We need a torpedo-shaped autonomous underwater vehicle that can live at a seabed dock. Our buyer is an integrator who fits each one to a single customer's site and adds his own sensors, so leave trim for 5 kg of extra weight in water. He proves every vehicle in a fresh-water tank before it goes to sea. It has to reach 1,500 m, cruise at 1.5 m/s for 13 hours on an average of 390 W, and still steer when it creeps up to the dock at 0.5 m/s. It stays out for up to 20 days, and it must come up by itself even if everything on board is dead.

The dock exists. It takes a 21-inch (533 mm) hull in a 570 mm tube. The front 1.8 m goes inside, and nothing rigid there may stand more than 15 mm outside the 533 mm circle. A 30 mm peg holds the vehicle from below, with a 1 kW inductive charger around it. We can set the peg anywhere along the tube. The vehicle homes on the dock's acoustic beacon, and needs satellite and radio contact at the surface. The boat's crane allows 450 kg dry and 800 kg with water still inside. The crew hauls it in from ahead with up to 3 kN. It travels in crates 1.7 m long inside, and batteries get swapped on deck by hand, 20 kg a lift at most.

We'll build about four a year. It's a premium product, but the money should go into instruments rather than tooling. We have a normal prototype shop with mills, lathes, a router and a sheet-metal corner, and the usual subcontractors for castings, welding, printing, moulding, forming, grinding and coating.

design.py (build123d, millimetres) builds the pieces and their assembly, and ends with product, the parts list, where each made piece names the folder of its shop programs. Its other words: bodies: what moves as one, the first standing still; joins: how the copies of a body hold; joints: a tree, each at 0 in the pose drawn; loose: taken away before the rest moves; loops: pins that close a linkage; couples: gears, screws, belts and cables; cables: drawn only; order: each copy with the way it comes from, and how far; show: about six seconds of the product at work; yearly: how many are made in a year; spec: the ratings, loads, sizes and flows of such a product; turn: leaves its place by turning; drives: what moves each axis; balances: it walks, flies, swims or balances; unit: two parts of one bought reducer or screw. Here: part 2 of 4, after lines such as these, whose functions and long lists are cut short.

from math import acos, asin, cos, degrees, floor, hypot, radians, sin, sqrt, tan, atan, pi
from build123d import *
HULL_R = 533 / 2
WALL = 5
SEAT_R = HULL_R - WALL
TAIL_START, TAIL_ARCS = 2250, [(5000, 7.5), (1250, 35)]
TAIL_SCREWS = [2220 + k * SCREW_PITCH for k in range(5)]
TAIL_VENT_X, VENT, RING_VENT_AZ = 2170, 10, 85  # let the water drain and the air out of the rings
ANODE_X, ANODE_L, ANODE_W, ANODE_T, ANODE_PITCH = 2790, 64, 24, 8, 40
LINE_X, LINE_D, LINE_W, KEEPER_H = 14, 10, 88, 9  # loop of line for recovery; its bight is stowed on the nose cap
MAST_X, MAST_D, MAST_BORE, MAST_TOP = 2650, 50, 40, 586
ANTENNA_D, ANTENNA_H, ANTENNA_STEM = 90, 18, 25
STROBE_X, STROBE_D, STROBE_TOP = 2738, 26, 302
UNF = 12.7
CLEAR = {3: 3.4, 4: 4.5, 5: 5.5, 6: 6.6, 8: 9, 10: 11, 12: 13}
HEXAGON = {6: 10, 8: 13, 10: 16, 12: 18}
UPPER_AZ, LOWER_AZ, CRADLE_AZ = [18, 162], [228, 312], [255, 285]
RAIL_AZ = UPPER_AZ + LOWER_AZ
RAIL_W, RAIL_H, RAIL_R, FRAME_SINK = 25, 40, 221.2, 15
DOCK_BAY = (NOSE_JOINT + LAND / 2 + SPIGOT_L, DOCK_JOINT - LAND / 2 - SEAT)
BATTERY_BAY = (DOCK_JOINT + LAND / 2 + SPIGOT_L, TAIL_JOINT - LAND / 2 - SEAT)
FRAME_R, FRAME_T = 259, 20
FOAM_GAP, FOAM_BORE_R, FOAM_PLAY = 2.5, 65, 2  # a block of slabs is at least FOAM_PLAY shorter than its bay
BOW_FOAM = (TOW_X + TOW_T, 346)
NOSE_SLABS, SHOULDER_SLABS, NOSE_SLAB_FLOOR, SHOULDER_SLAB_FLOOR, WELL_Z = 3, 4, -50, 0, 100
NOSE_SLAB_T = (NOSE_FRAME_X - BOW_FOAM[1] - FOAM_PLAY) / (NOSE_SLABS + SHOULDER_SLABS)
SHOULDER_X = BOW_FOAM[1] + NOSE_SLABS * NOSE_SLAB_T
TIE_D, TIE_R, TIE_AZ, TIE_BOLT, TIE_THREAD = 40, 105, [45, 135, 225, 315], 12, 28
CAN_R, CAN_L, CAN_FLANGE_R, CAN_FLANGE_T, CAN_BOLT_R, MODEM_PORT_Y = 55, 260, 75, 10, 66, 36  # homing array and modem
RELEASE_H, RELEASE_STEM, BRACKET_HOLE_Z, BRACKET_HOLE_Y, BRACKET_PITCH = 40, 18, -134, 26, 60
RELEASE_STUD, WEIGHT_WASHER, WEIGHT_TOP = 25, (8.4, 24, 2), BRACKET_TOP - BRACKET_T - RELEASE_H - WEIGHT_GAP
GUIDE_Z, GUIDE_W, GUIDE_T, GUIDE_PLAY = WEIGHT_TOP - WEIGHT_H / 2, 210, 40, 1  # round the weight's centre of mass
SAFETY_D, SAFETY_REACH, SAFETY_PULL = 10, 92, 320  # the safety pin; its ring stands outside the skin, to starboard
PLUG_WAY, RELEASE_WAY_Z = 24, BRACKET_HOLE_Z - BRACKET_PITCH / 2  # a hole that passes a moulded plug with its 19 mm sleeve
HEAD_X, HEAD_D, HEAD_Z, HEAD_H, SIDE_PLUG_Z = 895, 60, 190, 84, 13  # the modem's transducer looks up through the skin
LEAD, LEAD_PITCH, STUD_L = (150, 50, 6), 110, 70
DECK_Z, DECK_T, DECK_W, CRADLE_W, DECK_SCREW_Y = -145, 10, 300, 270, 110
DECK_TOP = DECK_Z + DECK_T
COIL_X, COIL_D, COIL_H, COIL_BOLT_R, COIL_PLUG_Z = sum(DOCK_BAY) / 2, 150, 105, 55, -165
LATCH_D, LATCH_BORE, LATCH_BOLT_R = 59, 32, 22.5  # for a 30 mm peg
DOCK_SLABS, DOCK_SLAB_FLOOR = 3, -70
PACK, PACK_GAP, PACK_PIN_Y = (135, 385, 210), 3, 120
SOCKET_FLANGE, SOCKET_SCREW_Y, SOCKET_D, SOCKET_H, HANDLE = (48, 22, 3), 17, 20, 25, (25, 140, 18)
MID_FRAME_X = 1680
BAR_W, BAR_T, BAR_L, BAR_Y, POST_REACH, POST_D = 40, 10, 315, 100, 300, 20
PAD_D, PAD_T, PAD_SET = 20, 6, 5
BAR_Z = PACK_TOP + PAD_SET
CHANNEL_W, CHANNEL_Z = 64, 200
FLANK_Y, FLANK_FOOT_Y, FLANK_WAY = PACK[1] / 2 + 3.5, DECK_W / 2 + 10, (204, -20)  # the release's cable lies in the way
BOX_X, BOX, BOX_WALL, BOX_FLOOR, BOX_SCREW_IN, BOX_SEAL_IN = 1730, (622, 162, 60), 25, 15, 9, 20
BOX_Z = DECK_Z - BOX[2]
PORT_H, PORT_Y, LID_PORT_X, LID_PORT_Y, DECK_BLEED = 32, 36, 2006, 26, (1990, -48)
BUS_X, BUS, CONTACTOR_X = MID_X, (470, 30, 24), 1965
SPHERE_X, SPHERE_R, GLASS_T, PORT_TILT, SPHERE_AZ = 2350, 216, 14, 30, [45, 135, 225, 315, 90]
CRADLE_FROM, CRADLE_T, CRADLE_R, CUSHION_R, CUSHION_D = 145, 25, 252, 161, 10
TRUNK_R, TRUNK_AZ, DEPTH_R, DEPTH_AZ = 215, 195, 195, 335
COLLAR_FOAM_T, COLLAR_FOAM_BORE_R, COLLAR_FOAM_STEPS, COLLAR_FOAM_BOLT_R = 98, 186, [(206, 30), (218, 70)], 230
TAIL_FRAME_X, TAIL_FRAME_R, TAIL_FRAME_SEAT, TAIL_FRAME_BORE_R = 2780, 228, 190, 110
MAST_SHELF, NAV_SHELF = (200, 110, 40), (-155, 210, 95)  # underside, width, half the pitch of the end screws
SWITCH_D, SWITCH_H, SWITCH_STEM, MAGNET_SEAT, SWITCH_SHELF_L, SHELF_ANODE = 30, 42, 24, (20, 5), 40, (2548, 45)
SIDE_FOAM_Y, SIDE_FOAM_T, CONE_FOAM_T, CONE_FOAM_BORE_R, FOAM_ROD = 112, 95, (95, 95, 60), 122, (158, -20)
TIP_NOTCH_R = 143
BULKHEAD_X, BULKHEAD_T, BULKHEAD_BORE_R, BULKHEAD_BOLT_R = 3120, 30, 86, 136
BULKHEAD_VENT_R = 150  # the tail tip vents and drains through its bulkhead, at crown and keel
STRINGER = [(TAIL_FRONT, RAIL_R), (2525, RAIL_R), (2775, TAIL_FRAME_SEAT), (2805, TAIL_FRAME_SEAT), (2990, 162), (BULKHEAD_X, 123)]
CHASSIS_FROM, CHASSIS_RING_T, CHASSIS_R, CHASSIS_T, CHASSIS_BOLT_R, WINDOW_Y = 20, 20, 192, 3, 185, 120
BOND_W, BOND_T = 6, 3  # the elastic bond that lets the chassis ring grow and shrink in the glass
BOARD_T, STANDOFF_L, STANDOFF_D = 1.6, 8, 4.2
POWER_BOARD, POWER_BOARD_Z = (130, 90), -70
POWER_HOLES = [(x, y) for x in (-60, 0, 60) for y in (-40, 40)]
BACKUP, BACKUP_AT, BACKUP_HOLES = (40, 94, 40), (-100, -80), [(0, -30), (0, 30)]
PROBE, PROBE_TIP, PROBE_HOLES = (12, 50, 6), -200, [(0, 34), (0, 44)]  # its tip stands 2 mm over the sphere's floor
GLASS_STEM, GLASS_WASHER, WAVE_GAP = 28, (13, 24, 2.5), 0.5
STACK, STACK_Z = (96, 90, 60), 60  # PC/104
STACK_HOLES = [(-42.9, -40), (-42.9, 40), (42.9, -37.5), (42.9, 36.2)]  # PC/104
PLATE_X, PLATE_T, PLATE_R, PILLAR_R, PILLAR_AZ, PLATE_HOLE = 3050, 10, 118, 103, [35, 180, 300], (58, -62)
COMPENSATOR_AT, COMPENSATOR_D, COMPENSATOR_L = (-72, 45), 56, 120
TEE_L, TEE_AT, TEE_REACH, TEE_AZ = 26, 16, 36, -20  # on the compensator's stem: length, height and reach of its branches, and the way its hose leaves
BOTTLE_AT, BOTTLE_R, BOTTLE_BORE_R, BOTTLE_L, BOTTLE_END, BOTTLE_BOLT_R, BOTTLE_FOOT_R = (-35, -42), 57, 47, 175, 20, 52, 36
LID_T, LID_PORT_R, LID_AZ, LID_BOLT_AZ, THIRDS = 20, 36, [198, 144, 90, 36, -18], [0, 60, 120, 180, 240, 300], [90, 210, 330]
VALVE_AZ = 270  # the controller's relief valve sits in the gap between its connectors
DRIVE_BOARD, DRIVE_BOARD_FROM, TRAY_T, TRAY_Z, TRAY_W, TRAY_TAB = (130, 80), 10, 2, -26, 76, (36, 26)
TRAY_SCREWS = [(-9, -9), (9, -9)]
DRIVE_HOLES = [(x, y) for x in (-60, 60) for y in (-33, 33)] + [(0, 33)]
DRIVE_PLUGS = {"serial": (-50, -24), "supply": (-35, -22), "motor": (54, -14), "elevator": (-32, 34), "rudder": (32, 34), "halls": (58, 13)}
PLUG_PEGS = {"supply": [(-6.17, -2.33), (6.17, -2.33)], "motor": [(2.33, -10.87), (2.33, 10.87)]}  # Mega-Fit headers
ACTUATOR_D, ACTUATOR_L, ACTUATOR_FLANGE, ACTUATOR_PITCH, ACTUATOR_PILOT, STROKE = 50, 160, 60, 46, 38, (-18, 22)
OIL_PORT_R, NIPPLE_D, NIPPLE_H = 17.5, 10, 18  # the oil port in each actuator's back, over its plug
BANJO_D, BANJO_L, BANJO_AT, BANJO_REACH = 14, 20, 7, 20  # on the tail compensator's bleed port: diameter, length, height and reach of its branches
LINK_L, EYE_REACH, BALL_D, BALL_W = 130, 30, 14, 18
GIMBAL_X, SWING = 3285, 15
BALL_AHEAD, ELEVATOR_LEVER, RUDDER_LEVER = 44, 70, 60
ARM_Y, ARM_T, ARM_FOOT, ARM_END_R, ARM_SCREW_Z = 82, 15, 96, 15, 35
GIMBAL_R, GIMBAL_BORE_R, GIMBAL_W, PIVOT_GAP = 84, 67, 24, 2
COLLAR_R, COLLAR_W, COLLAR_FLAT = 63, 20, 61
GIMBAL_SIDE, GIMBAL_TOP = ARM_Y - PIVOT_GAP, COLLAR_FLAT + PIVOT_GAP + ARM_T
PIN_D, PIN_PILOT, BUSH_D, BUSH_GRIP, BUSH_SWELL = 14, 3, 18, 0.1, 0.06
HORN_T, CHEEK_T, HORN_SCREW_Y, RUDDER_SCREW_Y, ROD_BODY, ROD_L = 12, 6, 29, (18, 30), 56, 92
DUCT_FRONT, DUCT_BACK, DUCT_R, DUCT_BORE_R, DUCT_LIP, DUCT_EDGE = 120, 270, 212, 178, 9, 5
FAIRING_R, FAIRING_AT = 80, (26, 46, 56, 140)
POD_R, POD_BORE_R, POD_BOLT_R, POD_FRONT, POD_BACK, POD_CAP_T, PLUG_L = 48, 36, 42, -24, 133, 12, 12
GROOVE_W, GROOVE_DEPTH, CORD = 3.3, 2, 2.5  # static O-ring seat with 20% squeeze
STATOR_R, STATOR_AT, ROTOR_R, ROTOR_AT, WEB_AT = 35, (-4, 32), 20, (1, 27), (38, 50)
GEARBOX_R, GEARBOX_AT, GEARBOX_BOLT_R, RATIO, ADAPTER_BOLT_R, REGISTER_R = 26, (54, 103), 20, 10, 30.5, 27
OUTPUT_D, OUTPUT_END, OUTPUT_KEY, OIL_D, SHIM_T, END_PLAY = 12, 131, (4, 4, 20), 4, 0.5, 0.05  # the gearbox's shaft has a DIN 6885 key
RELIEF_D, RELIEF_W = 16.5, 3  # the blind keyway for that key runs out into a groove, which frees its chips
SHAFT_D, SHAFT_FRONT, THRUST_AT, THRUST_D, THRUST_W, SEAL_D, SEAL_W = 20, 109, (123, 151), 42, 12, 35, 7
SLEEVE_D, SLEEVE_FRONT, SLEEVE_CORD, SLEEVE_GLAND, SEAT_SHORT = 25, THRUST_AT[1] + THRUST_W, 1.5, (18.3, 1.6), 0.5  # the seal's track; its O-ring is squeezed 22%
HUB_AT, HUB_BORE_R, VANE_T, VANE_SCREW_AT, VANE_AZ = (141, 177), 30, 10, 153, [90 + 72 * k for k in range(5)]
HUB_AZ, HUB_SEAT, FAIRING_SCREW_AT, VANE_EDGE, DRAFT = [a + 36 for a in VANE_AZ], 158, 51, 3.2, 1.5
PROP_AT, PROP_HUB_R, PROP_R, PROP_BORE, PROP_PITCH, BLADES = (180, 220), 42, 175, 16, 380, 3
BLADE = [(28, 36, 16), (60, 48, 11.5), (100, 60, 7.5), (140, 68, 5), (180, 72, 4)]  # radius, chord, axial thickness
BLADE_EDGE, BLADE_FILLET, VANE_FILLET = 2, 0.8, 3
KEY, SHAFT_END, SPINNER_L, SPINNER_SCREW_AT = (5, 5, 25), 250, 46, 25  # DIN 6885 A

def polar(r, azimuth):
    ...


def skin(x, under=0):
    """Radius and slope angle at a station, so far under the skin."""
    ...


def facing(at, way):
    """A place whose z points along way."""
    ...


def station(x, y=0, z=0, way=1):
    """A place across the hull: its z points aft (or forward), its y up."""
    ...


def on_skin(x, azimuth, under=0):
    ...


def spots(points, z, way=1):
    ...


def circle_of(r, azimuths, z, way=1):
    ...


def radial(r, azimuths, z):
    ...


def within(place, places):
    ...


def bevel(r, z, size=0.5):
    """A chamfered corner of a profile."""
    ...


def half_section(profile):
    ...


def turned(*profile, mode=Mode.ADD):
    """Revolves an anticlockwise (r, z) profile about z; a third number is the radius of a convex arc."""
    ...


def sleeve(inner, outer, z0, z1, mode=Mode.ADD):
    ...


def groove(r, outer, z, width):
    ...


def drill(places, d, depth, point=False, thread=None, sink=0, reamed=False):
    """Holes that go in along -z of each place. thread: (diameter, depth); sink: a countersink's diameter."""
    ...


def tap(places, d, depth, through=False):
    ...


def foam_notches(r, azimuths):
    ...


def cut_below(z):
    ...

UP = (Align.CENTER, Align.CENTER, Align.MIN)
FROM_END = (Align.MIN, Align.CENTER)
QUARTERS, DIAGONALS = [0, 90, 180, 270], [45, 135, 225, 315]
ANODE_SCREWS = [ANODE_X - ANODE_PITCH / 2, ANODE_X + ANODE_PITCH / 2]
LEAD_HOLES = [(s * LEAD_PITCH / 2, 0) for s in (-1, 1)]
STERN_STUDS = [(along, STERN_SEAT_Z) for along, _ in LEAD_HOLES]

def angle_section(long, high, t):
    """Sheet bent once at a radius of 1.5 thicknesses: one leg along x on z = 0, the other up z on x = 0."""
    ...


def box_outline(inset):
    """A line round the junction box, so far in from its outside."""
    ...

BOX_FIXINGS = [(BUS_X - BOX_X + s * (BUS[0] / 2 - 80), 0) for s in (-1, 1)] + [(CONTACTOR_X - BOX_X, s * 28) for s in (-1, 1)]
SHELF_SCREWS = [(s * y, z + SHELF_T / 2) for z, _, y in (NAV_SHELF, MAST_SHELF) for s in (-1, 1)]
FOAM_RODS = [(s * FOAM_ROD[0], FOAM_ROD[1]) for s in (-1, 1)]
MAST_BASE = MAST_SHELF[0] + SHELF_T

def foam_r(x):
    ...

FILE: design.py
def channel(bottom):
    with Locations((0, bottom)):
        RectangleRounded(CHANNEL_W, HULL_R, 16, align=(Align.CENTER, Align.MIN), mode=Mode.SUBTRACT)


def nose_slab(x, bottom, well=False):
    with BuildPart() as part:
        with BuildSketch():
            Circle(foam_r(x))
            Circle(FOAM_BORE_R, mode=Mode.SUBTRACT)
            Rectangle(2 * FOAM_BORE_R, HULL_R, align=(Align.CENTER, Align.MAX), mode=Mode.SUBTRACT)
            cut_below(bottom)
            if well:
                channel(WELL_Z)
            with Locations(*[polar(TIE_R, a) for a in TIE_AZ[:2]]):
                Circle(TIE_D / 2 + 0.5, mode=Mode.SUBTRACT)
        extrude(amount=NOSE_SLAB_T)
    return part.part


def make_nose_foam():
    return nose_slab(BOW_FOAM[1], NOSE_SLAB_FLOOR)


def make_shoulder_foam():
    return nose_slab(SHOULDER_X, SHOULDER_SLAB_FLOOR, well=True)


def slab_t(bay, count):
    """Thickness of a block's slabs, rounded down to a quarter of a millimetre."""
    return floor(4 * (bay - FOAM_PLAY) / count) / 4


DOCK_SLAB_T = slab_t(DOCK_BAY[1] - DOCK_BAY[0], DOCK_SLABS)
DOCK_SLAB_X = COIL_X - DOCK_SLABS * DOCK_SLAB_T / 2
CROWN_SLABS = 4
FORE_SLAB_T, AFT_SLAB_T = slab_t(MID_FRAME_X - BATTERY_BAY[0], CROWN_SLABS), slab_t(BATTERY_BAY[1] - MID_FRAME_X - FRAME_T, CROWN_SLABS)
FORE_SLAB_X, AFT_SLAB_X = MID_FRAME_X - CROWN_SLABS * FORE_SLAB_T, MID_FRAME_X + FRAME_T


def make_docking_foam():
    with BuildPart() as part:
        with BuildSketch():
            Circle(SEAT_R - 0.2)
            Circle(FOAM_BORE_R, mode=Mode.SUBTRACT)
            Rectangle(FOAM_BORE_R, HULL_R, align=(Align.CENTER, Align.MAX), mode=Mode.SUBTRACT)
            cut_below(DOCK_SLAB_FLOOR)
            foam_notches(RAIL_R, UPPER_AZ)
        extrude(amount=DOCK_SLAB_T)
    return part.part


def crown_foam(t):
    """Lies on the upper rails, under the shell, and lifts out to free the packs."""
    with BuildPart() as part:
        with BuildSketch():
            Circle(SEAT_R - 0.2)
            cut_below(BAR_Z)
            with Locations((0, BAR_Z + BAR_T + 6)):
                RectangleRounded(PACK[1] + 14, HULL_R, 12, align=(Align.CENTER, Align.MAX), mode=Mode.SUBTRACT)
            for a in UPPER_AZ:
                with Locations(Rot(0, 0, a)):
                    Rectangle(2 * HULL_R, RAIL_W, align=FROM_END, mode=Mode.SUBTRACT)
            channel(CHANNEL_Z)
        extrude(amount=t)
    return part.part


def make_fore_crown_foam():
    return crown_foam(FORE_SLAB_T)


def make_aft_crown_foam():
    return crown_foam(AFT_SLAB_T)


def flank_foam(t):
    """Beside the packs: wedged between an upper and a lower rail, and kept there by the shells."""
    with BuildPart() as part:
        with BuildSketch():
            with Locations((FLANK_FOOT_Y, 0)):
                Rectangle(HULL_R, 2 * HULL_R, align=FROM_END)
            Circle(SEAT_R - 0.2, mode=Mode.INTERSECT)
            for a, side, edge in ((UPPER_AZ[0], -1, Align.MIN), (LOWER_AZ[1], 1, Align.MAX)):
                with Locations(Rot(0, 0, a) * Pos(0, side * RAIL_W / 2)):
                    Rectangle(2 * HULL_R, HULL_R, align=(Align.MIN, edge), mode=Mode.SUBTRACT)
            with Locations((0, DECK_TOP - 6)):
                RectangleRounded(2 * FLANK_Y, 2 * HULL_R, 12, align=(Align.CENTER, Align.MIN), mode=Mode.SUBTRACT)
            with Locations((0, FLANK_WAY[1])):
                SlotCenterToCenter(2 * FLANK_WAY[0], PLUG_WAY, mode=Mode.SUBTRACT)
        extrude(amount=t)
    return part.part


def make_fore_flank_foam():
    return flank_foam(FORE_SLAB_T)


def make_aft_flank_foam():
    return flank_foam(AFT_SLAB_T)


def make_collar_foam():
    """Round the sphere, 3 mm clear of the glass; z points from the cradle to the equator."""
    with BuildPart() as part:
        with BuildSketch():
            Circle(CRADLE_R)
            Circle(COLLAR_FOAM_BORE_R, mode=Mode.SUBTRACT)
            foam_notches(TRUNK_R, [*RAIL_AZ, TRUNK_AZ, 180 - TRUNK_AZ])
        extrude(amount=COLLAR_FOAM_T)
        for r, z in COLLAR_FOAM_STEPS:
            sleeve(0, r, z, COLLAR_FOAM_T, Mode.SUBTRACT)
        drill(circle_of(COLLAR_FOAM_BOLT_R, THIRDS, COLLAR_FOAM_T), CLEAR[8] + 1, COLLAR_FOAM_T)
        drill(spots(SHELF_SCREWS[2:] + STERN_STUDS, 0, -1), 16, 10, point=True)
    return part.part


def make_side_foam():
    with BuildPart() as part:
        with BuildSketch():
            with Locations((SIDE_FOAM_Y, NAV_SHELF[0] + 35)):
                Rectangle(HULL_R, 2 * HULL_R, align=Align.MIN)
            Circle(foam_r(TAIL_FRAME_X), mode=Mode.INTERSECT)
            foam_notches(TAIL_FRAME_SEAT, UPPER_AZ[:1])
        extrude(amount=SIDE_FOAM_T)
        drill(spots([FOAM_ROD], SIDE_FOAM_T), 12, SIDE_FOAM_T)
    return part.part


CONE_FOAM_X = [TAIL_FRAME_X + FRAME_T + sum(CONE_FOAM_T[:k]) for k in range(4)]


def tail_cone_foam(x0, x1, notch_r, screw_heads=()):
    with BuildPart() as part:
        turned((CONE_FOAM_BORE_R, 0), (foam_r(x0 + 30), 0), (foam_r(x0 + 30), 30), (foam_r(x1), x1 - x0), (CONE_FOAM_BORE_R, x1 - x0))
        with BuildSketch():
            Circle(HULL_R)
            foam_notches(notch_r, RAIL_AZ)
        extrude(amount=x1 - x0, mode=Mode.INTERSECT)
        drill(spots(FOAM_RODS, x1 - x0), 14, x1 - x0)
        if screw_heads:
            drill(spots(screw_heads, 0, -1), 16, 10, point=True)
    return part.part


def make_waist_foam():
    return tail_cone_foam(*CONE_FOAM_X[:2], STRINGER[4][1], SHELF_SCREWS)


def make_stern_foam():
    return tail_cone_foam(*CONE_FOAM_X[1:3], STRINGER[4][1])


def make_tip_foam():
    return tail_cone_foam(*CONE_FOAM_X[2:], TIP_NOTCH_R)


# ---------------------------------------------------------------- electronics
def make_chassis_ring():
    inside = SPHERE_R - GLASS_T - BOND_T
    front, back = (sqrt(inside**2 - x**2) for x in (CHASSIS_FROM, CHASSIS_FROM + CHASSIS_RING_T))
    with BuildPart() as part:
        turned((CHASSIS_BOLT_R - 10, 0), (front, 0), (back, CHASSIS_RING_T, inside), (CHASSIS_BOLT_R - 10, CHASSIS_RING_T))
        tap(circle_of(CHASSIS_BOLT_R, DIAGONALS, 0, -1), 5, CHASSIS_RING_T, through=True)
    return part.part


POWER_POSTS = [(x, y + POWER_BOARD_Z) for x, y in POWER_HOLES]
STACK_POSTS = [(x, y + STACK_Z) for x, y in STACK_HOLES]
BACKUP_POSTS = [(x + BACKUP_AT[0], y + BACKUP_AT[1]) for x, y in BACKUP_HOLES]
PROBE_POSTS = [(x, y + PROBE_TIP) for x, y in PROBE_HOLES]


def make_chassis_plate():
    with BuildPart() as part:
        with BuildSketch():
            Circle(CHASSIS_R)
            with Locations((-WINDOW_Y, 0), (WINDOW_Y, 0)):
                Circle(35, mode=Mode.SUBTRACT)
        extrude(amount=CHASSIS_T)
        drill(circle_of(CHASSIS_BOLT_R, DIAGONALS, CHASSIS_T), CLEAR[5], CHASSIS_T)
        drill(spots(POWER_POSTS, CHASSIS_T), STANDOFF_D, CHASSIS_T)
        drill(spots(STACK_POSTS + BACKUP_POSTS + PROBE_POSTS, CHASSIS_T), CLEAR[3], CHASSIS_T)
    return part.part


def board(size, holes, pegs=()):
    with BuildPart() as part:
        with BuildSketch():
            Rectangle(*size)
            with Locations(*holes):
                Circle(1.6, mode=Mode.SUBTRACT)
            for peg in pegs:
                with Locations(peg):
                    Circle(1.5, mode=Mode.SUBTRACT)
        extrude(amount=BOARD_T)
    return part.part


def make_power_board():
    return board(POWER_BOARD, POWER_HOLES)


def make_drive_board():
    return board(DRIVE_BOARD, DRIVE_HOLES, [Vector(DRIVE_PLUGS[name]) + peg for name, pegs in PLUG_PEGS.items() for peg in pegs])


TRAY_POSTS = [(x + DRIVE_BOARD_FROM + DRIVE_BOARD[0] / 2, y) for x, y in DRIVE_HOLES]


def make_board_tray():
    with BuildPart() as part:
        extrude(angle_section(DRIVE_BOARD_FROM, TRAY_TAB[1], TRAY_T), TRAY_TAB[0] / 2, both=True)
        with BuildSketch():
            with Locations((DRIVE_BOARD_FROM, 0)):
                RectangleRounded(DRIVE_BOARD[0], TRAY_W, 2, align=FROM_END)
        extrude(amount=TRAY_T)
        drill(spots(TRAY_POSTS, TRAY_T), STANDOFF_D, TRAY_T)
        drill([facing((0, y, z - TRAY_Z), (-1, 0, 0)) for y, z in TRAY_SCREWS], CLEAR[4], TRAY_T)
    return part.part


def make_controller_housing():
    with BuildPart() as part:
        turned(bevel(BOTTLE_BORE_R, 0, 1), bevel(BOTTLE_R, 0), bevel(BOTTLE_R, BOTTLE_L, 1), (0, BOTTLE_L), (0, BOTTLE_L - BOTTLE_END), (BOTTLE_BORE_R, BOTTLE_L - BOTTLE_END))
        tap(circle_of(BOTTLE_BOLT_R, LID_BOLT_AZ, 0, -1), 4, 11)
        tap(circle_of(BOTTLE_FOOT_R, THIRDS, BOTTLE_L), 5, 11)
    return part.part


def make_controller_cap():
    with BuildPart() as part:
        turned((0, -LID_T), bevel(BOTTLE_R, -LID_T), (BOTTLE_R, 0), (BOTTLE_BORE_R - 0.05, 0), bevel(BOTTLE_BORE_R - 0.05, PLUG_L, 1), (0, PLUG_L))
        groove(BOTTLE_BORE_R - GROOVE_DEPTH, BOTTLE_BORE_R, (PLUG_L - GROOVE_W) / 2, GROOVE_W)
        drill(circle_of(BOTTLE_BOLT_R, LID_BOLT_AZ, -LID_T, -1), CLEAR[4], LID_T)
        drill(circle_of(LID_PORT_R, [*LID_AZ, VALVE_AZ], -LID_T, -1), 11.4, LID_T + PLUG_L, thread=(UNF, 14))
        tap(spots(TRAY_SCREWS, PLUG_L), 4, 11)
    return part.part


# ---------------------------------------------------------------- steering
ARM_SCREWS = [(s * (ARM_Y + ARM_T / 2), t * ARM_SCREW_Z) for s in (-1, 1) for t in (-1, 1)]
ACTUATORS = [(0, ELEVATOR_LEVER), (RUDDER_LEVER, 0)]
FLANGE_HOLES = [(s * ACTUATOR_PITCH / 2, t * ACTUATOR_PITCH / 2) for s in (-1, 1) for t in (-1, 1)]
ACTUATOR_SCREWS = [(y + a, z + b) for y, z in ACTUATORS for a, b in FLANGE_HOLES]
ARM_L = GIMBAL_X - BULKHEAD_X - BULKHEAD_T
PIN_L = ARM_T + PIVOT_GAP + PIN_PILOT + 0.5


def make_tail_bulkhead():
    with BuildPart() as part:
        turned(bevel(BULKHEAD_BORE_R, 0, 1), (skin(BULKHEAD_X, WALL)[0], 0), (skin(BULKHEAD_X + BULKHEAD_T, WALL)[0], BULKHEAD_T, TAIL_ARCS[1][0] - WALL), bevel(BULKHEAD_BORE_R, BULKHEAD_T, 1))
        drill(circle_of(BULKHEAD_BOLT_R, RAIL_AZ, 0, -1) + spots(ARM_SCREWS, 0, -1), CLEAR[8], BULKHEAD_T)
        drill(circle_of(BULKHEAD_VENT_R, [90, 270], 0, -1), VENT, BULKHEAD_T)
        tap(circle_of(PILLAR_R, PILLAR_AZ, 0, -1), 6, 12)
        tap(within(station(BULKHEAD_X).inverse(), [on_skin(TAIL_SCREWS[-1], a, WALL) for a in RAIL_AZ]), 8, 16)
    return part.part


def make_actuator_plate():
    with BuildPart() as part:
        with BuildSketch():
            Circle(PLATE_R)
            with Locations(*ACTUATORS):
                Circle(ACTUATOR_PILOT / 2 + 0.2, mode=Mode.SUBTRACT)
            with Locations(PLATE_HOLE):
                Circle(PLUG_WAY / 2, mode=Mode.SUBTRACT)
        extrude(amount=PLATE_T)
        drill(circle_of(PILLAR_R, PILLAR_AZ, PLATE_T), CLEAR[6], PLATE_T)
        drill(within(Pos(*BOTTLE_AT), circle_of(BOTTLE_FOOT_R, THIRDS, PLATE_T)), CLEAR[5], PLATE_T)
        tap(spots(ACTUATOR_SCREWS, PLATE_T), 5, PLATE_T, through=True)
        tap(spots([COMPENSATOR_AT], PLATE_T), UNF, PLATE_T, through=True)
    return part.part


def make_pillar():
    length = BULKHEAD_X - PLATE_X - PLATE_T
    with BuildPart() as part:
        turned((CLEAR[6] / 2, 0), bevel(8, 0), bevel(8, length), (CLEAR[6] / 2, length))
    return part.part


def make_yoke_arm():
    """The pivot is the origin; the foot lies toward -x."""
    lean = 180 - degrees(atan(ARM_FOOT / 2 / ARM_L) + acos(ARM_END_R / hypot(ARM_L, ARM_FOOT / 2)))
    with BuildPart() as part:
        with BuildSketch():
            with BuildLine():
                Polyline(polar(ARM_END_R, lean), (-ARM_L, ARM_FOOT / 2), (-ARM_L, -ARM_FOOT / 2), polar(ARM_END_R, -lean))
                ThreePointArc(polar(ARM_END_R, -lean), (ARM_END_R, 0), polar(ARM_END_R, lean))
            make_face()
            with Locations((-ARM_L + 45, 0)):
                Circle(20, mode=Mode.SUBTRACT)
        extrude(amount=ARM_T)
        drill(spots([(0, 0)], ARM_T), BUSH_D, ARM_T, reamed=True)
        tap([facing((-ARM_L, s * ARM_SCREW_Z, ARM_T / 2), (-1, 0, 0)) for s in (-1, 1)], 8, 17)
    return part.part


def make_gimbal_ring():
    with BuildPart() as part:
        with BuildSketch(mode=Mode.PRIVATE) as opening:
            Circle(GIMBAL_BORE_R)
            Rectangle(2 * GIMBAL_R, 2 * (COLLAR_FLAT + PIVOT_GAP), mode=Mode.INTERSECT)
            fillet([v for v in opening.vertices() if abs(v.Y) > 1], 10)
        with BuildSketch():
            Circle(GIMBAL_R)
            Rectangle(2 * GIMBAL_SIDE, 2 * GIMBAL_TOP, mode=Mode.INTERSECT)
            add(opening.sketch, mode=Mode.SUBTRACT)
        extrude(amount=GIMBAL_W / 2, both=True)
        drill(radial(GIMBAL_TOP, [90, 270], 0), BUSH_D, ARM_T, reamed=True)
        drill(radial(GIMBAL_SIDE, [0, 180], 0), PIN_D, PIN_PILOT)
        tap(radial(GIMBAL_SIDE - PIN_PILOT, [0, 180], 0), 8, 11, through=True)
        tap(spots([(s * HORN_SCREW_Y, ELEVATOR_LEVER) for s in (-1, 1)], -GIMBAL_W / 2, -1), 5, 13)
    return part.part


def make_pivot_pin():
    """A shoulder pin of cold-drawn bar, set with thread lock; its head's underside is the origin."""
    r = PIN_D / 2 - 0.03
    with BuildPart() as part:
        turned((0, -PIN_L - 10), bevel(4, -PIN_L - 10, 0.9), (4, -PIN_L), bevel(r, -PIN_L, 0.3), (r, 0), (8.5, 0), bevel(8.5, 6, 1), (0, 6))
        groove(3.1, 4, -PIN_L - 2, 2)
        drill(spots([(0, 0)], 6), 6, 6, point=True)
        with BuildSketch(Plane.XY.offset(6)):
            RegularPolygon(3, 6, major_radius=False)
        extrude(amount=-4, mode=Mode.SUBTRACT)
    return part.part


def make_pivot_bush():
    """Its bore closes to the pin's size as it is pressed in and swells in the sea; the flange keeps it captive."""
    bore, r, flange = (PIN_D + BUSH_GRIP + BUSH_SWELL) / 2, (BUSH_D + BUSH_GRIP) / 2 - 0.005, PIVOT_GAP - 0.2
    with BuildPart() as part:
        turned(bevel(bore, -flange, 0.3), (11, -flange), (11, 0), (r, 0), bevel(r, ARM_T), bevel(bore, ARM_T))
    return part.part


def make_elevator_horn():
    """A fork. The ball's centre is the origin; the foot lies on the gimbal ring, toward +x."""
    back, side, foot = BALL_AHEAD - GIMBAL_W / 2, BALL_W / 2, HORN_SCREW_Y + 7
    with BuildPart() as part:
        with BuildSketch() as sketch:
            with Locations((back - 4, 0)):
                Rectangle(8, 2 * foot)
            for y, t in ((side, HORN_T), (-side - CHEEK_T, CHEEK_T)):
                with Locations((-8, y)):
                    Rectangle(back + 1, t, align=Align.MIN)
            fillet([v for v in sketch.vertices().group_by(Axis.X)[1] if abs(v.Y) < foot - 1], 3.5)
        extrude(amount=HORN_T / 2, both=True)
        drill([facing((back, s * HORN_SCREW_Y, 0), (1, 0, 0)) for s in (-1, 1)], CLEAR[5], 8)
        drill([facing((0, -side - CHEEK_T, 0), (0, -1, 0))], 6.2, CHEEK_T)
        tap([facing((0, side + HORN_T, 0), (0, 1, 0))], 6, HORN_T, through=True)
    return part.part


def make_rudder_horn():
    """A bar across the pod's cap that ends in a fork. The ball's centre lies on x."""
    half, side, tip = BALL_AHEAD + POD_FACE, BALL_W / 2, RUDDER_LEVER + 8
    with BuildPart() as part:
        with BuildSketch() as sketch:
            with Locations((-8, 0)):
                Rectangle(tip, BALL_W, align=FROM_END)
            with Locations((tip, side + CHEEK_T)):
                Rectangle(30, CHEEK_T + BALL_W + HORN_T, align=Align.MAX)
            fillet([v for v in sketch.vertices().group_by(Axis.X)[1] if abs(v.Y) < side + 1], 4.5)
            with Locations((tip, 0)):
                RectangleRounded(42, BALL_W, 4.5, mode=Mode.SUBTRACT)
        extrude(amount=half, both=True)
        drill(spots(RUDDER_SCREWS, half), CLEAR[5], 2 * half)
        drill([facing((RUDDER_LEVER, side + CHEEK_T, 0), (0, 1, 0))], 6.2, CHEEK_T)
        tap([facing((RUDDER_LEVER, -side - HORN_T, 0), (0, -1, 0))], 6, HORN_T, through=True)
    return part.part


def make_push_rod():
    """The rod ends set the duct's zero, and nuts lock them."""
    half, end = ROD_BODY / 2, ROD_L / 2
    with BuildPart() as part:
        turned((0, -end), bevel(3, -end, 0.7), (3, -half), bevel(5, -half), bevel(5, half), (3, half), bevel(3, end, 0.7), (0, end))
        for z in (-half - 2, half):
            groove(2.3, 3, z, 2)
    return part.part


# ---------------------------------------------------------------- thruster
POD_FACE = POD_FRONT - POD_CAP_T
POD_PORTS = [(-22, 0), (4, 22)]  # motor cable, oil hose
POD_BLEED, POD_ANODE, POD_CAP_AZ = (-16, 22), (0, -24), [36 + 72 * k for k in range(5)]
RUDDER_SCREWS = [(y, 0) for y in RUDDER_SCREW_Y]
ROTOR_BEARINGS = (POD_FRONT + PLUG_L - 8, WEB_AT[0])
ADAPTER_BACK = POD_BACK - PLUG_L


def make_motor_housing():
    with BuildPart() as part:
        turned(bevel(POD_BORE_R, POD_FRONT, 1), bevel(POD_R, POD_FRONT), (POD_R, -COLLAR_W / 2), bevel(COLLAR_R, -COLLAR_W / 2), bevel(COLLAR_R, COLLAR_W / 2), (POD_R, COLLAR_W / 2),
               bevel(POD_R, POD_BACK), bevel(POD_BORE_R, POD_BACK, 1), (POD_BORE_R, WEB_AT[1]),
               (11, WEB_AT[1]), (11, WEB_AT[0] + 8), (13, WEB_AT[0] + 8), bevel(13, WEB_AT[0]),  # seat of a 6000 bearing
               (STATOR_R - 3, WEB_AT[0]), (STATOR_R - 3, STATOR_AT[1]), (STATOR_R + 0.03, STATOR_AT[1]), (STATOR_R + 0.03, STATOR_AT[0] - 2), (POD_BORE_R, STATOR_AT[0] - 4))
        with BuildSketch():
            Rectangle(4 * COLLAR_R, 2 * COLLAR_FLAT)
        extrude(amount=POD_BACK, both=True, mode=Mode.INTERSECT)
        drill(radial(COLLAR_FLAT, [90, 270], 0), PIN_D, PIN_PILOT)
        tap(radial(COLLAR_FLAT - PIN_PILOT, [90, 270], 0), 8, 11)
        tap(circle_of(POD_BOLT_R, POD_CAP_AZ, POD_FRONT, -1) + circle_of(POD_BOLT_R, HUB_AZ, POD_BACK), 4, 11)
        drill(circle_of(GEARBOX_R + 2, [90, 270], WEB_AT[0], -1), 7, WEB_AT[1] - WEB_AT[0])  # oil ways through the web
    return part.part


def make_pod_cap():
    inner, seat = POD_FRONT + PLUG_L, ROTOR_BEARINGS[0] - 0.3
    with BuildPart() as part:
        turned((0, POD_FACE), bevel(POD_R, POD_FACE, 1), (POD_R, POD_FRONT), (POD_BORE_R - 0.02, POD_FRONT), bevel(POD_BORE_R - 0.02, inner, 1),
               bevel(13, inner), (13, seat), (11, seat), (11, seat - 2), (0, seat - 2))
        groove(POD_BORE_R - GROOVE_DEPTH, POD_BORE_R, POD_FRONT + (PLUG_L - GROOVE_W) / 2, GROOVE_W)
        drill(circle_of(POD_BOLT_R, POD_CAP_AZ, POD_FACE, -1), CLEAR[4], POD_CAP_T)
        drill(spots(POD_PORTS, POD_FACE, -1), 11.4, POD_CAP_T + PLUG_L, thread=(UNF, 14))
        tap(spots(RUDDER_SCREWS, POD_FACE, -1), 5, 10.5)
        tap(spots([POD_ANODE], POD_FACE, -1), 6, 11)
        drill(spots([POD_BLEED], POD_FACE, -1), 5, POD_CAP_T + PLUG_L, thread=(6, 11))
    return part.part


def make_rotor_shaft():
    front, back = ROTOR_BEARINGS
    end = GEARBOX_AT[0] + 12
    with BuildPart() as part:
        turned((0, front), bevel(5.005, front), (5.005, front + 8), (6.5, front + 8), (6.5, ROTOR_AT[0] - 1), bevel(7.98, ROTOR_AT[0] - 1), (7.98, ROTOR_AT[1]),
               (9.5, ROTOR_AT[1]), (9.5, back - 3), (6.5, back - 3), (6.5, back), (5.005, back), bevel(5.005, back + 9), (3.98, back + 9), bevel(3.98, end), (0, end))
        with Locations((3, 0, GEARBOX_AT[0] - 1)):
            Box(2, 8, 14, align=(Align.MIN, Align.CENTER, Align.MIN), mode=Mode.SUBTRACT)  # flat that drives the sun gear
    return part.part


def make_gearbox_adapter():
    """Carries the gearbox by its 32 mm pilot, and stops the front bearing's outer ring."""
    front, back = GEARBOX_AT[1], THRUST_AT[0] - END_PLAY
    with BuildPart() as part:
        turned(bevel(16.02, front), bevel(POD_BORE_R - 0.5, front), (POD_BORE_R - 0.5, ADAPTER_BACK), (REGISTER_R - 0.02, ADAPTER_BACK), bevel(REGISTER_R - 0.02, back, 0.4),
               (17, back), (17, back - 1.5), (12, back - 1.5), (12, front + 4), (16.02, front + 4))
        drill(circle_of(GEARBOX_BOLT_R, QUARTERS, back), CLEAR[5], back - front, sink=12)
        drill(circle_of(ADAPTER_BOLT_R, DIAGONALS, front, -1), CLEAR[4], ADAPTER_BACK - front)
        drill(circle_of(ADAPTER_BOLT_R, QUARTERS, front, -1), OIL_D, ADAPTER_BACK - front)  # oil ways
    return part.part


def make_bearing_housing():
    stop, seal = THRUST_AT[1] + THRUST_W + SHIM_T, HUB_AT[1] - SEAL_W
    with BuildPart() as part:
        turned((REGISTER_R, ADAPTER_BACK), bevel(POD_BORE_R - 0.02, ADAPTER_BACK, 1), (POD_BORE_R - 0.02, POD_BACK), (POD_R, POD_BACK), (POD_R, HUB_AT[0]),
               (HUB_BORE_R - 0.05, HUB_AT[0]), bevel(HUB_BORE_R - 0.05, HUB_AT[1], 1), bevel(SEAL_D / 2, HUB_AT[1]), (SEAL_D / 2, seal), (16, seal), (16, stop),
               (THRUST_D / 2, stop), bevel(THRUST_D / 2, THRUST_AT[0] + 0.5), (REGISTER_R, THRUST_AT[0] + 0.5))
        groove(POD_BORE_R - GROOVE_DEPTH, POD_BORE_R, ADAPTER_BACK + (PLUG_L - GROOVE_W) / 2, GROOVE_W)
        drill(circle_of(POD_BOLT_R, HUB_AZ, POD_BACK, -1), CLEAR[4], HUB_AT[0] - POD_BACK)
        tap(circle_of(ADAPTER_BOLT_R, DIAGONALS, ADAPTER_BACK, -1), 4, 8)
        drill([Rot(0, 0, a) * Pos(ADAPTER_BOLT_R, 0, ADAPTER_BACK) * Rot(0, 158, 0) * Pos(0, 0, 1) for a in (90, 270)], OIL_D, 31)  # oil ways to the room between the bearings
    return part.part


PROP_MID = sum(PROP_AT) / 2
KEY_FLOOR, KEYWAY_TOP = PROP_BORE / 2 - 3, PROP_BORE / 2 + 2.3
OUTPUT_KEYWAY_TOP = OUTPUT_D / 2 + 1.8
VANE_R = DUCT_BORE_R - 0.05


def make_propeller_shaft():
    seat, collar, hub = SHAFT_D / 2 + 0.005, THRUST_AT[0] + THRUST_W, PROP_BORE / 2 - 0.015
    with BuildPart() as part:
        turned((0, OUTPUT_END + 4), (OUTPUT_D / 2, OUTPUT_END + 4), bevel(OUTPUT_D / 2, SHAFT_FRONT), bevel(seat, SHAFT_FRONT), (seat, collar), (13, collar), (13, THRUST_AT[1]), (seat, THRUST_AT[1]),
               bevel(seat, SLEEVE_FRONT - SEAT_SHORT), (hub, SLEEVE_FRONT - SEAT_SHORT), bevel(hub, PROP_AT[1] - 1), (6, PROP_AT[1] - 1), bevel(6, SHAFT_END, 1.2), (0, SHAFT_END))
        groove(4.8, 6, PROP_AT[1] - 1, 3)
        sleeve(0, RELIEF_D / 2, OUTPUT_END, OUTPUT_END + RELIEF_W, Mode.SUBTRACT)
        with BuildSketch(Plane.XY.offset(SHAFT_FRONT)):
            Rectangle(OUTPUT_KEYWAY_TOP, OUTPUT_KEY[0], align=FROM_END)  # DIN 6885 keyway
        extrude(amount=OUTPUT_END - SHAFT_FRONT, mode=Mode.SUBTRACT)
        with BuildSketch(Plane.YZ.offset(KEY_FLOOR)):
            with Locations((0, PROP_MID)):
                SlotOverall(KEY[2], KEY[0], rotation=90)
        extrude(amount=KEY[1], mode=Mode.SUBTRACT)
    return part.part

def make_seal_sleeve():
    """The lip's ground track, slid on after the bearing. The shaft nut, at 30 N m, clamps propeller, sleeve and inner ring against the shaft's collar."""
    bore, gland, floor_at = PROP_BORE / 2, SLEEVE_GLAND[0] / 2, SLEEVE_FRONT + SLEEVE_GLAND[1]
    with BuildPart() as part:
        turned(bevel(gland, SLEEVE_FRONT, 0.3), bevel(SLEEVE_D / 2, SLEEVE_FRONT, 0.2), bevel(SLEEVE_D / 2, PROP_AT[0], 0.8), bevel(bore, PROP_AT[0], 0.3), bevel(bore, floor_at, 0.3), (gland, floor_at))
    return part.part


def make_pod_fairing():
    front, widest, taper, back = FAIRING_AT
    with BuildPart() as part:
        turned(bevel(POD_R + 0.15, front, 1), (POD_R + 4, front), (FAIRING_R, widest), (FAIRING_R, taper), (POD_R + 2.5, back), (POD_R + 0.15, back))
        drill(radial(FAIRING_R, THIRDS, FAIRING_SCREW_AT), CLEAR[6], 14)
        tap(radial(FAIRING_R - 14, THIRDS, FAIRING_SCREW_AT), 6, FAIRING_R - 13 - POD_R, through=True)
    return part.part


def blend_roots(hub_r, radius):
    """Fillets the corners where vanes or blades leave their hub."""
    reach = lambda shape: max(hypot(v.X, v.Y) for v in shape.vertices())
    fillet([edge for face in faces() if reach(face) > hub_r for edge in face.edges() if reach(edge) < hub_r], radius)


def vanes(reach):
    """Five vanes of foil section, out to a radius."""
    nose, tail, half = HUB_AT[0] + 5, HUB_AT[1] - 3.5, VANE_T / 2
    for a in VANE_AZ:
        with BuildSketch(Plane((*polar(HUB_BORE_R + 5, a), 0), x_dir=(0, 0, 1), z_dir=(*polar(1, a), 0))) as foil:
            with BuildLine():
                ThreePointArc((nose, -2.5), (nose - 1.5, 0), (nose, 2.5))
                for s in (-1, 1):
                    TangentArc((VANE_SCREW_AT, s * half), (nose, s * 2.5), tangent=(-1, 0))
                    TangentArc((VANE_SCREW_AT, s * half), (tail, s * VANE_EDGE / 2), tangent=(1, 0))
                Line((tail, -VANE_EDGE / 2), (tail, VANE_EDGE / 2))
            make_face()
        extrude(foil.sketch, reach, dir=(*polar(1, a), 0))
    blend_roots(POD_R + 1, VANE_FILLET)
    Cylinder(reach, 4 * DUCT_BACK, mode=Mode.INTERSECT)


def drafted(r, front, back):
    """A cast rim that draws both ways from the vanes' thickest line."""
    return [(r - abs(z - VANE_SCREW_AT) * tan(radians(DRAFT)), z) for z in (front, VANE_SCREW_AT, back)]


def make_vane_hub():
    with BuildPart() as part:
        turned(bevel(HUB_BORE_R, HUB_AT[0], 1), *drafted(POD_R + 0.5, *HUB_AT), (HUB_BORE_R, HUB_AT[1]))
        vanes(VANE_R)
        drill(circle_of(POD_BOLT_R, HUB_AZ, HUB_AT[1]), 7.5, HUB_AT[1] - HUB_SEAT)
        drill(circle_of(POD_BOLT_R, HUB_AZ, HUB_SEAT), CLEAR[4], HUB_SEAT - HUB_AT[0])
        tap(radial(DUCT_BORE_R, VANE_AZ, VANE_SCREW_AT), 5, 13)
    return part.part


def make_duct():
    """A ring of foil section: round lip, cylindrical throat, thin trailing edge."""
    lip_r, lip_z = DUCT_R - DUCT_LIP, DUCT_FRONT + DUCT_LIP
    dr, dz = polar(DUCT_LIP, 240)
    bell = (lip_r + dr - DUCT_BORE_R) / (1 - cos(radians(60)))
    with BuildPart() as part:
        turned((lip_r + dr, lip_z + dz, bell), (lip_r, DUCT_FRONT, DUCT_LIP), (DUCT_R, lip_z, DUCT_LIP), (DUCT_R, VANE_SCREW_AT + 6),
               (DUCT_BORE_R + DUCT_EDGE, DUCT_BACK, 240), (DUCT_BORE_R, DUCT_BACK), (DUCT_BORE_R, lip_z + dz + polar(bell, 60)[1]))
        drill(radial(DUCT_R, VANE_AZ, VANE_SCREW_AT), CLEAR[5], DUCT_R - DUCT_BORE_R + 1, sink=11.2)
    return part.part


def chord_ends(r, chord):
    """Half the chord of a right-handed blade, round the hub and along it."""
    return polar(chord / 2, degrees(atan(PROP_PITCH / (2 * pi * r))))


def blades():
    sections = []
    for r, chord, thick in BLADE:
        y, z = chord_ends(r, chord)
        with BuildSketch(Plane((r, 0, PROP_MID), x_dir=(0, 1, 0), z_dir=(1, 0, 0))) as section:
            with BuildLine():
                for s in (-1, 1):
                    Bezier((-y, -z + s * BLADE_EDGE / 2), (0, s * (thick - BLADE_EDGE / 2)), (y, z + s * BLADE_EDGE / 2))
                    Line((s * y, s * z - BLADE_EDGE / 2), (s * y, s * z + BLADE_EDGE / 2))
            make_face()
        sections.append(section.sketch.face())
    with BuildPart(mode=Mode.PRIVATE) as blade:
        loft(sections)
        Cylinder(PROP_R, 4 * DUCT_BACK, rotation=(0, 0, 180), mode=Mode.INTERSECT)
    with PolarLocations(0, BLADES):
        add(blade.part)
    blend_roots(PROP_HUB_R + 0.1, BLADE_FILLET)


def make_propeller():
    with BuildPart() as part:
        turned(bevel(PROP_BORE / 2, PROP_AT[0]), (PROP_HUB_R, PROP_AT[0]), (PROP_HUB_R, PROP_AT[1]), (PROP_BORE / 2, PROP_AT[1]))
        blades()
        with BuildSketch(Plane.XY.offset(PROP_AT[0])):
            Rectangle(KEYWAY_TOP, KEY[0], align=FROM_END)  # DIN 6885 keyway
        extrude(amount=PROP_AT[1] - PROP_AT[0], mode=Mode.SUBTRACT)
    return part.part


def make_spinner():
    with BuildPart() as part:
        turned(bevel(14, 0), (PROP_HUB_R, 0), (PROP_HUB_R, 6), (8, SPINNER_L, 50), (0, SPINNER_L), (0, 18), (14, 18))
        tap(spots([(0, 0)], 18, -1), 12, 14)
        drill(radial(PROP_HUB_R, [90], SPINNER_SCREW_AT), 7, PROP_HUB_R - 17)  # milled spot face
        tap(radial(17, [90], SPINNER_SCREW_AT), 4, 14)  # a set screw locks it against the propeller's drag
    return part.part


# ---------------------------------------------------------------- bought parts
def hex_socket(across, top, depth):
    with BuildSketch(Plane.XY.offset(top)) as sketch:
        RegularPolygon(across / 2, 6, major_radius=False)
    extrude(sketch.sketch, -depth, mode=Mode.SUBTRACT)


def make_screw(standard, d, length):
    tip = [(0, -length), bevel(d / 2, -length, min(0.12 * d, 0.6))]
    with BuildPart() as part:
        if standard == "ISO4762":
            head = {3: 5.5, 4: 7, 5: 8.5, 6: 10, 8: 13, 12: 18}[d] / 2
            turned(*tip, (d / 2, 0), (head, 0), bevel(head, d, d / 10), (0, d))
            hex_socket({3: 2.5, 4: 3, 5: 4, 6: 5, 8: 6, 12: 10}[d], d, 0.55 * d)
        elif standard == "ISO4017":
            turned(*tip, (d / 2, 0), (0, 0))
            with BuildSketch():
                RegularPolygon(HEXAGON[d] / 2, 6, major_radius=False)
            extrude(amount=round(0.66 * d, 1))
        elif standard == "ISO7380":
            turned(*tip, (d / 2, 0), (0.875 * d, 0), (0.875 * d, 0.08 * d), (0.42 * d, 0.55 * d, d), (0, 0.55 * d))
            hex_socket({6: 4, 8: 5}[d], 0.55 * d, 0.33 * d)
        elif standard == "ISO10642":
            turned(*tip, (d / 2, -0.62 * d), (1.12 * d, 0), (0, 0))
            hex_socket({4: 2.5, 5: 3, 6: 4, 8: 5}[d], 0, 0.44 * d)
        else:
            turned(*tip, (d / 2, 0), (0, 0))
            if standard == "ISO4026":
                hex_socket(d / 2, 0, d)
    return part.part


def make_nut(d, high, collar=0):
    across = HEXAGON[d]
    with BuildPart() as part:
        with BuildSketch():
            RegularPolygon(across / 2, 6, major_radius=False)
            Circle(d / 2, mode=Mode.SUBTRACT)
        extrude(amount=high)
        if collar:
            turned((d / 2, high), (0.47 * across, high), (0.4 * across, high + collar), (d / 2, high + collar))
    return part.part


def make_ring(bore, outside, width):
    """Washers, standoffs and the rings of bearings."""
    with BuildPart() as part:
        sleeve(bore / 2, outside / 2, 0, width)
    return part.part


def make_box_o_ring():
    path = box_outline(BOX_SEAL_IN).wire()
    with BuildPart() as part:
        with BuildSketch(Plane(path @ 0, z_dir=path % 0)):
            Circle(CORD / 2)
        sweep(path=path)
    return part.part


def make_pad(t):
    with BuildPart() as part:
        turned((0, -t), bevel(PAD_D / 2, -t, 1.6), (PAD_D / 2, 0), (0, 0))
    return part.part


def make_equator_tape():
    inner, outer = (polar(SPHERE_R + t, 6.5) for t in (0, 1.5))
    with BuildPart() as part:
        turned((inner[0], -inner[1], -SPHERE_R), (outer[0], -outer[1]), (*outer, SPHERE_R + 1.5), inner)
    return part.part


def make_chassis_bond():
    """Laid on the glass; a jig on the equator holds the chassis ring in it until it has cured."""
    glass, ring = SPHERE_R - GLASS_T, SPHERE_R - GLASS_T - BOND_T
    front, back = (CHASSIS_FROM + (CHASSIS_RING_T + s * BOND_W) / 2 for s in (-1, 1))
    with BuildPart() as part:
        turned((sqrt(ring**2 - front**2), front, -ring), (sqrt(glass**2 - front**2), front), (sqrt(glass**2 - back**2), back, glass), (sqrt(ring**2 - back**2), back))
    return part.part


def make_grommet(hole, bore):
    with BuildPart() as part:
        turned((bore / 2, -12), bevel(hole / 2, -12, 1), (hole / 2, 0), (hole / 2 + 2, 0), bevel(hole / 2 + 2, 2), (bore / 2, 2))
    return part.part


def make_o_ring(bore, cord):
    with BuildPart() as part:
        Torus((bore + cord) / 2, cord / 2)
    return part.part


def make_dowel(d, length):
    with BuildPart() as part:
        turned((0, 0), bevel(d / 2, 0, 0.6), bevel(d / 2, length, 0.6), (0, length))
    return part.part


def make_key():
    with BuildPart() as part:
        with BuildSketch():
            SlotOverall(KEY[2], KEY[0])
        extrude(amount=KEY[1])
    return part.part


def make_shaft_seal():
    with BuildPart() as part:
        turned((SEAL_D / 2 - 1.5, 0), (SEAL_D / 2, 0), (SEAL_D / 2, SEAL_W), (SLEEVE_D / 2 + 0.5, SEAL_W), (SLEEVE_D / 2 - 0.2, 2), (SLEEVE_D / 2 + 2, 1), (SLEEVE_D / 2 + 2.5, 5), (SEAL_D / 2 - 1.5, 5))
    return part.part


PLUG_H, STEM_L = 45, 12


def plug(place):
    """A keyed wet-mate socket with its moulded plug and locking sleeve, standing on a face."""
    body = half_section([(0, -1), (6, -1), (6, 0), (10, 0), (10, 8), (7.5, 8), (7.5, 14), bevel(9.5, 14), bevel(9.5, 32), (7.5, 32), (5.5, PLUG_H), (0, PLUG_H)])
    with Locations(place):
        add(Solid.revolve(body.face(), 360, Axis.Z))


def stem(d, length=STEM_L):
    return (0, -length), bevel(d / 2, -length), (d / 2, 0)


def make_connector(length=STEM_L):
    with BuildPart() as part:
        turned(*stem(UNF, length), (0, 0))
        plug(Pos(0, 0, 0))
    return part.part


def make_penetrator():
    with BuildPart() as part:
        turned(*stem(12, GLASS_STEM), (0, 0))
        plug(Pos(0, 0, 0))
    return part.part


def make_fitting(thread, length, d, high, edge=1):
    """A round unit on a threaded stem."""
    with BuildPart() as part:
        turned(*stem(thread, length), (d / 2, 0), (d / 2, high - edge), (d / 2 - edge, high, edge), (0, high))
    return part.part


COMPENSATOR_VENT, BANJO_VENT = spots([(0, 0)], COMPENSATOR_L), spots([(0, 0)], BANJO_L)


def make_compensator():
    with BuildPart() as part:
        turned(*stem(UNF, 18), (COMPENSATOR_D / 2, 0), (COMPENSATOR_D / 2, COMPENSATOR_L - 8), (COMPENSATOR_D / 2 - 8, COMPENSATOR_L, 8), (0, COMPENSATOR_L))
        drill(COMPENSATOR_VENT, 6, 11)
    return part.part


def make_hose_tee():
    """The hose's ferrule lies along x, the fill coupling along y."""
    with BuildPart() as part:
        with BuildSketch():
            RegularPolygon(11, 6, major_radius=False)
        extrude(amount=7)
        turned((0, 7), (10.5, 7), bevel(10.5, TEE_L, 1), (0, TEE_L))
        for place, r in zip(radial(0, [0, 90], TEE_AT), (6, 8)):
            with Locations(place):
                Cylinder(r, TEE_REACH, align=UP)
        drill(spots([(0, 0)], 0, -1), UNF, 10)
    return part.part


def make_oil_banjo():
    """The ferrules of the actuators' hoses lie along x and y; the bleed screw goes into its bolt's head."""
    head = 2 * BANJO_AT
    with BuildPart() as part:
        turned(*stem(6, 9), (BANJO_D / 2, 0), (BANJO_D / 2, head), (0, head))
        with BuildSketch(Plane.XY.offset(head)):
            RegularPolygon(6, 6, major_radius=False)
        extrude(amount=BANJO_L - head)
        with Locations(*radial(0, [0, 90], BANJO_AT)):
            Cylinder(NIPPLE_D / 2, BANJO_REACH, align=UP)
        drill(BANJO_VENT, 6, 11)
    return part.part


def make_line_keeper():
    """The line snaps in along y."""
    with BuildPart() as part:
        turned(*stem(6, 13), (8, 0), bevel(8, KEEPER_H + 3, 1), (0, KEEPER_H + 3))
        drill(radial(8, [90], KEEPER_H), LINE_D, 16)
    return part.part


def make_safety_pin():
    """Its shoulder is the origin; its detent ball is left out"""
    with BuildPart() as part:
        turned((0, -GUIDE_W - 10), bevel(SAFETY_D / 2, -GUIDE_W - 10, 2), (SAFETY_D / 2, 0), (7.5, 0), (7.5, 8), (SAFETY_D / 2, 8), bevel(SAFETY_D / 2, SAFETY_REACH), (0, SAFETY_REACH))
        with Locations((0, 0, SAFETY_REACH + 9)):
            Torus(14, 1.5, rotation=(90, 0, 0))
    return part.part


def make_strobe():
    high = STROBE_TOP - MAST_BASE
    with BuildPart() as part:
        turned(*stem(12), (STROBE_D / 2, 0), (STROBE_D / 2, high - 46), (8, high - 42), (8, high - 18), (STROBE_D / 2, high - 16), (STROBE_D / 2, high - 8), (STROBE_D / 2 - 8, high, 8), (0, high))
    return part.part


def make_antenna():
    with BuildPart() as part:
        turned(*stem(MAST_BORE - 0.2, ANTENNA_STEM), (ANTENNA_D / 2, 0), (ANTENNA_D / 2, 6), (12, ANTENNA_H, 70), (0, ANTENNA_H))
    return part.part


def make_eye_bolt(thread, shank, inside, outside):
    with BuildPart() as part:
        turned(*stem(thread, shank), (inside / 2, 0), (inside / 2, 3), (inside / 2 - 4, 8), (0, 8))
        with Locations((0, 0, outside / 2 + 1)):
            Torus((outside + inside) / 4, (outside - inside) / 4, rotation=(90, 0, 0))
    return part.part


def side_plug(r, z=SIDE_PLUG_Z):
    plug(facing((r - 1, 0, z), (1, 0, 0)))


def make_switch():
    """Worked by a magnet that is set into the seat in its head."""
    with BuildPart() as part:
        turned(*stem(12, SWITCH_STEM), (SWITCH_D / 2, 0), bevel(SWITCH_D / 2, SWITCH_H, 2), (0, SWITCH_H))
        drill(spots([(0, 0)], SWITCH_H), *MAGNET_SEAT, sink=MAGNET_SEAT[0] + 2)
        side_plug(SWITCH_D / 2)
    return part.part


def make_modem_transducer():
    with BuildPart() as part:
        turned(*stem(12, RELEASE_STEM), (HEAD_D / 2, 0), (HEAD_D / 2, HEAD_H - 10), (HEAD_D / 2 - 10, HEAD_H, 10), (0, HEAD_H))
        side_plug(HEAD_D / 2)
    return part.part


def make_pack_socket():
    """Its two screws set the contacts in line with the pack's guide pins."""
    long, wide, t = SOCKET_FLANGE
    with BuildPart() as part:
        with BuildSketch():
            SlotOverall(long, wide, rotation=90)
        extrude(amount=t)
        turned(*stem(UNF, DECK_T), (SOCKET_D / 2, 0), (SOCKET_D / 2, SOCKET_H - 3), (SOCKET_D / 2 - 3, SOCKET_H, 3), (0, SOCKET_H))
        drill(spots([(0, s * SOCKET_SCREW_Y) for s in (-1, 1)], t), CLEAR[4], t)
    return part.part


def make_backup_battery():
    with BuildPart() as part:
        with BuildSketch():
            RectangleRounded(BACKUP[0], BACKUP[1], 6)
        extrude(amount=BACKUP[2])
        drill(spots(BACKUP_HOLES, 0, -1), 3, 7)
    return part.part


def make_leak_probe():
    with BuildPart() as part:
        with BuildSketch():
            SlotOverall(PROBE[1], PROBE[0], rotation=90, align=FROM_END)
        extrude(amount=PROBE[2])
        drill(spots(PROBE_HOLES, 0, -1), 3, PROBE[2])
    return part.part


def make_anode():
    with BuildPart() as part:
        with BuildSketch():
            SlotOverall(ANODE_L, ANODE_W)
        extrude(amount=ANODE_T)
        fillet(part.edges().group_by(Axis.Z)[-1], 4)
        holes = [on_skin(ANODE_X, 90).inverse() * on_skin(x, 90, -ANODE_T - 1) for x in ANODE_SCREWS]
        drill(holes, 12, ANODE_T - 2)
        drill(holes, 7, ANODE_T + 2)
    return part.part


def make_trim_weight():
    with BuildPart() as part:
        with BuildSketch():
            RectangleRounded(LEAD[0], LEAD[1], 10)
        extrude(amount=LEAD[2])
        drill(spots(LEAD_HOLES, LEAD[2]), CLEAR[8], LEAD[2])
    return part.part


def can(head):
    """A flanged instrument: its case lies under z = 0, its head or two more sockets over the flange."""
    with BuildPart() as part:
        turned((0, -CAN_L), bevel(CAN_R, -CAN_L, 2), (CAN_R, 0), (CAN_FLANGE_R, 0), (CAN_FLANGE_R, CAN_FLANGE_T), (0, CAN_FLANGE_T))
        if head:
            turned((0, CAN_FLANGE_T), (CAN_R, CAN_FLANGE_T), (CAN_R, head - 15), (CAN_R - 15, head, 15), (0, head))
        else:
            for y in (0, -MODEM_PORT_Y):
                plug(Pos(y, 0, CAN_FLANGE_T))
        plug(facing((0, 0, -CAN_L), (0, 0, -1)))
        drill(circle_of(CAN_BOLT_R, QUARTERS, CAN_FLANGE_T), CLEAR[6], CAN_FLANGE_T)
    return part.part


def make_homing_array():
    return can(70)


def make_modem():
    return can(0)


def make_release():
    with BuildPart() as part:
        turned((0, -RELEASE_H - RELEASE_STUD), bevel(4, -RELEASE_H - RELEASE_STUD), (4, -RELEASE_H), bevel(20, -RELEASE_H, 1), bevel(20, 0, 1), (6, 0), bevel(6, RELEASE_STEM), (0, RELEASE_STEM))
        side_plug(20, -RELEASE_H / 2)
    return part.part


PORT_Z = BOX_Z + PORT_H


def make_charging_coil():
    with BuildPart() as part:
        turned((LATCH_D / 2 + 0.5, -COIL_H), bevel(COIL_D / 2, -COIL_H, 3), (COIL_D / 2, 0), (LATCH_D / 2 + 0.5, 0))
        side_plug(COIL_D / 2, COIL_PLUG_Z - DECK_Z)
        drill(circle_of(COIL_BOLT_R, DIAGONALS, 0), 6, 12)
    return part.part


def make_battery_pack():
    with BuildPart() as part:
        with BuildSketch():
            RectangleRounded(PACK[0] - 4, PACK[1] - 4, 10)
        extrude(amount=PACK[2])
        with BuildSketch(Plane.XY.offset(PACK[2])):
            RectangleRounded(PACK[0], PACK[1], 12)
        extrude(amount=-15)
        with BuildSketch(Plane.YZ):
            with Locations((0, PACK[2])):
                RectangleRounded(HANDLE[1], 2 * HANDLE[2], 12)  # webbing handle
                RectangleRounded(HANDLE[1] - 4, 2 * HANDLE[2] - 4, 10, mode=Mode.SUBTRACT)
        extrude(amount=HANDLE[0] / 2, both=True)
        with BuildSketch():
            SlotOverall(SOCKET_FLANGE[0] + 4, SOCKET_FLANGE[1] + 4, rotation=90)
        extrude(amount=8, mode=Mode.SUBTRACT)
        drill(spots([(0, 0)], 8, -1), SOCKET_D + 1, SOCKET_H - 8, sink=SOCKET_D + 3)
        drill(spots([(0, s * PACK_PIN_Y) for s in (-1, 1)], 0, -1), 10.4, 32, sink=13)
    return part.part


def make_fuse_block():
    with BuildPart() as part:
        Box(*BUS, align=UP)
        holes = within(Pos(BOX_X - BUS_X, 0), spots(BOX_FIXINGS[:2], BUS[2]))
        drill(holes, 9, BUS[2] - 4)
        drill(holes, CLEAR[4], BUS[2])
    return part.part


def make_contactor():
    with BuildPart() as part:
        with BuildSketch():
            SlotOverall(70, 20, rotation=90)
        extrude(amount=4)
        Cylinder(19, 38, align=UP)
        drill(within(Pos(BOX_X - CONTACTOR_X, 0), spots(BOX_FIXINGS[2:], 4)), CLEAR[4], 4)
    return part.part


def sphere_ports(r):
    return [Rot(0, 0, a) * Rot(0, PORT_TILT, 0) * Pos(0, 0, r) for a in SPHERE_AZ]
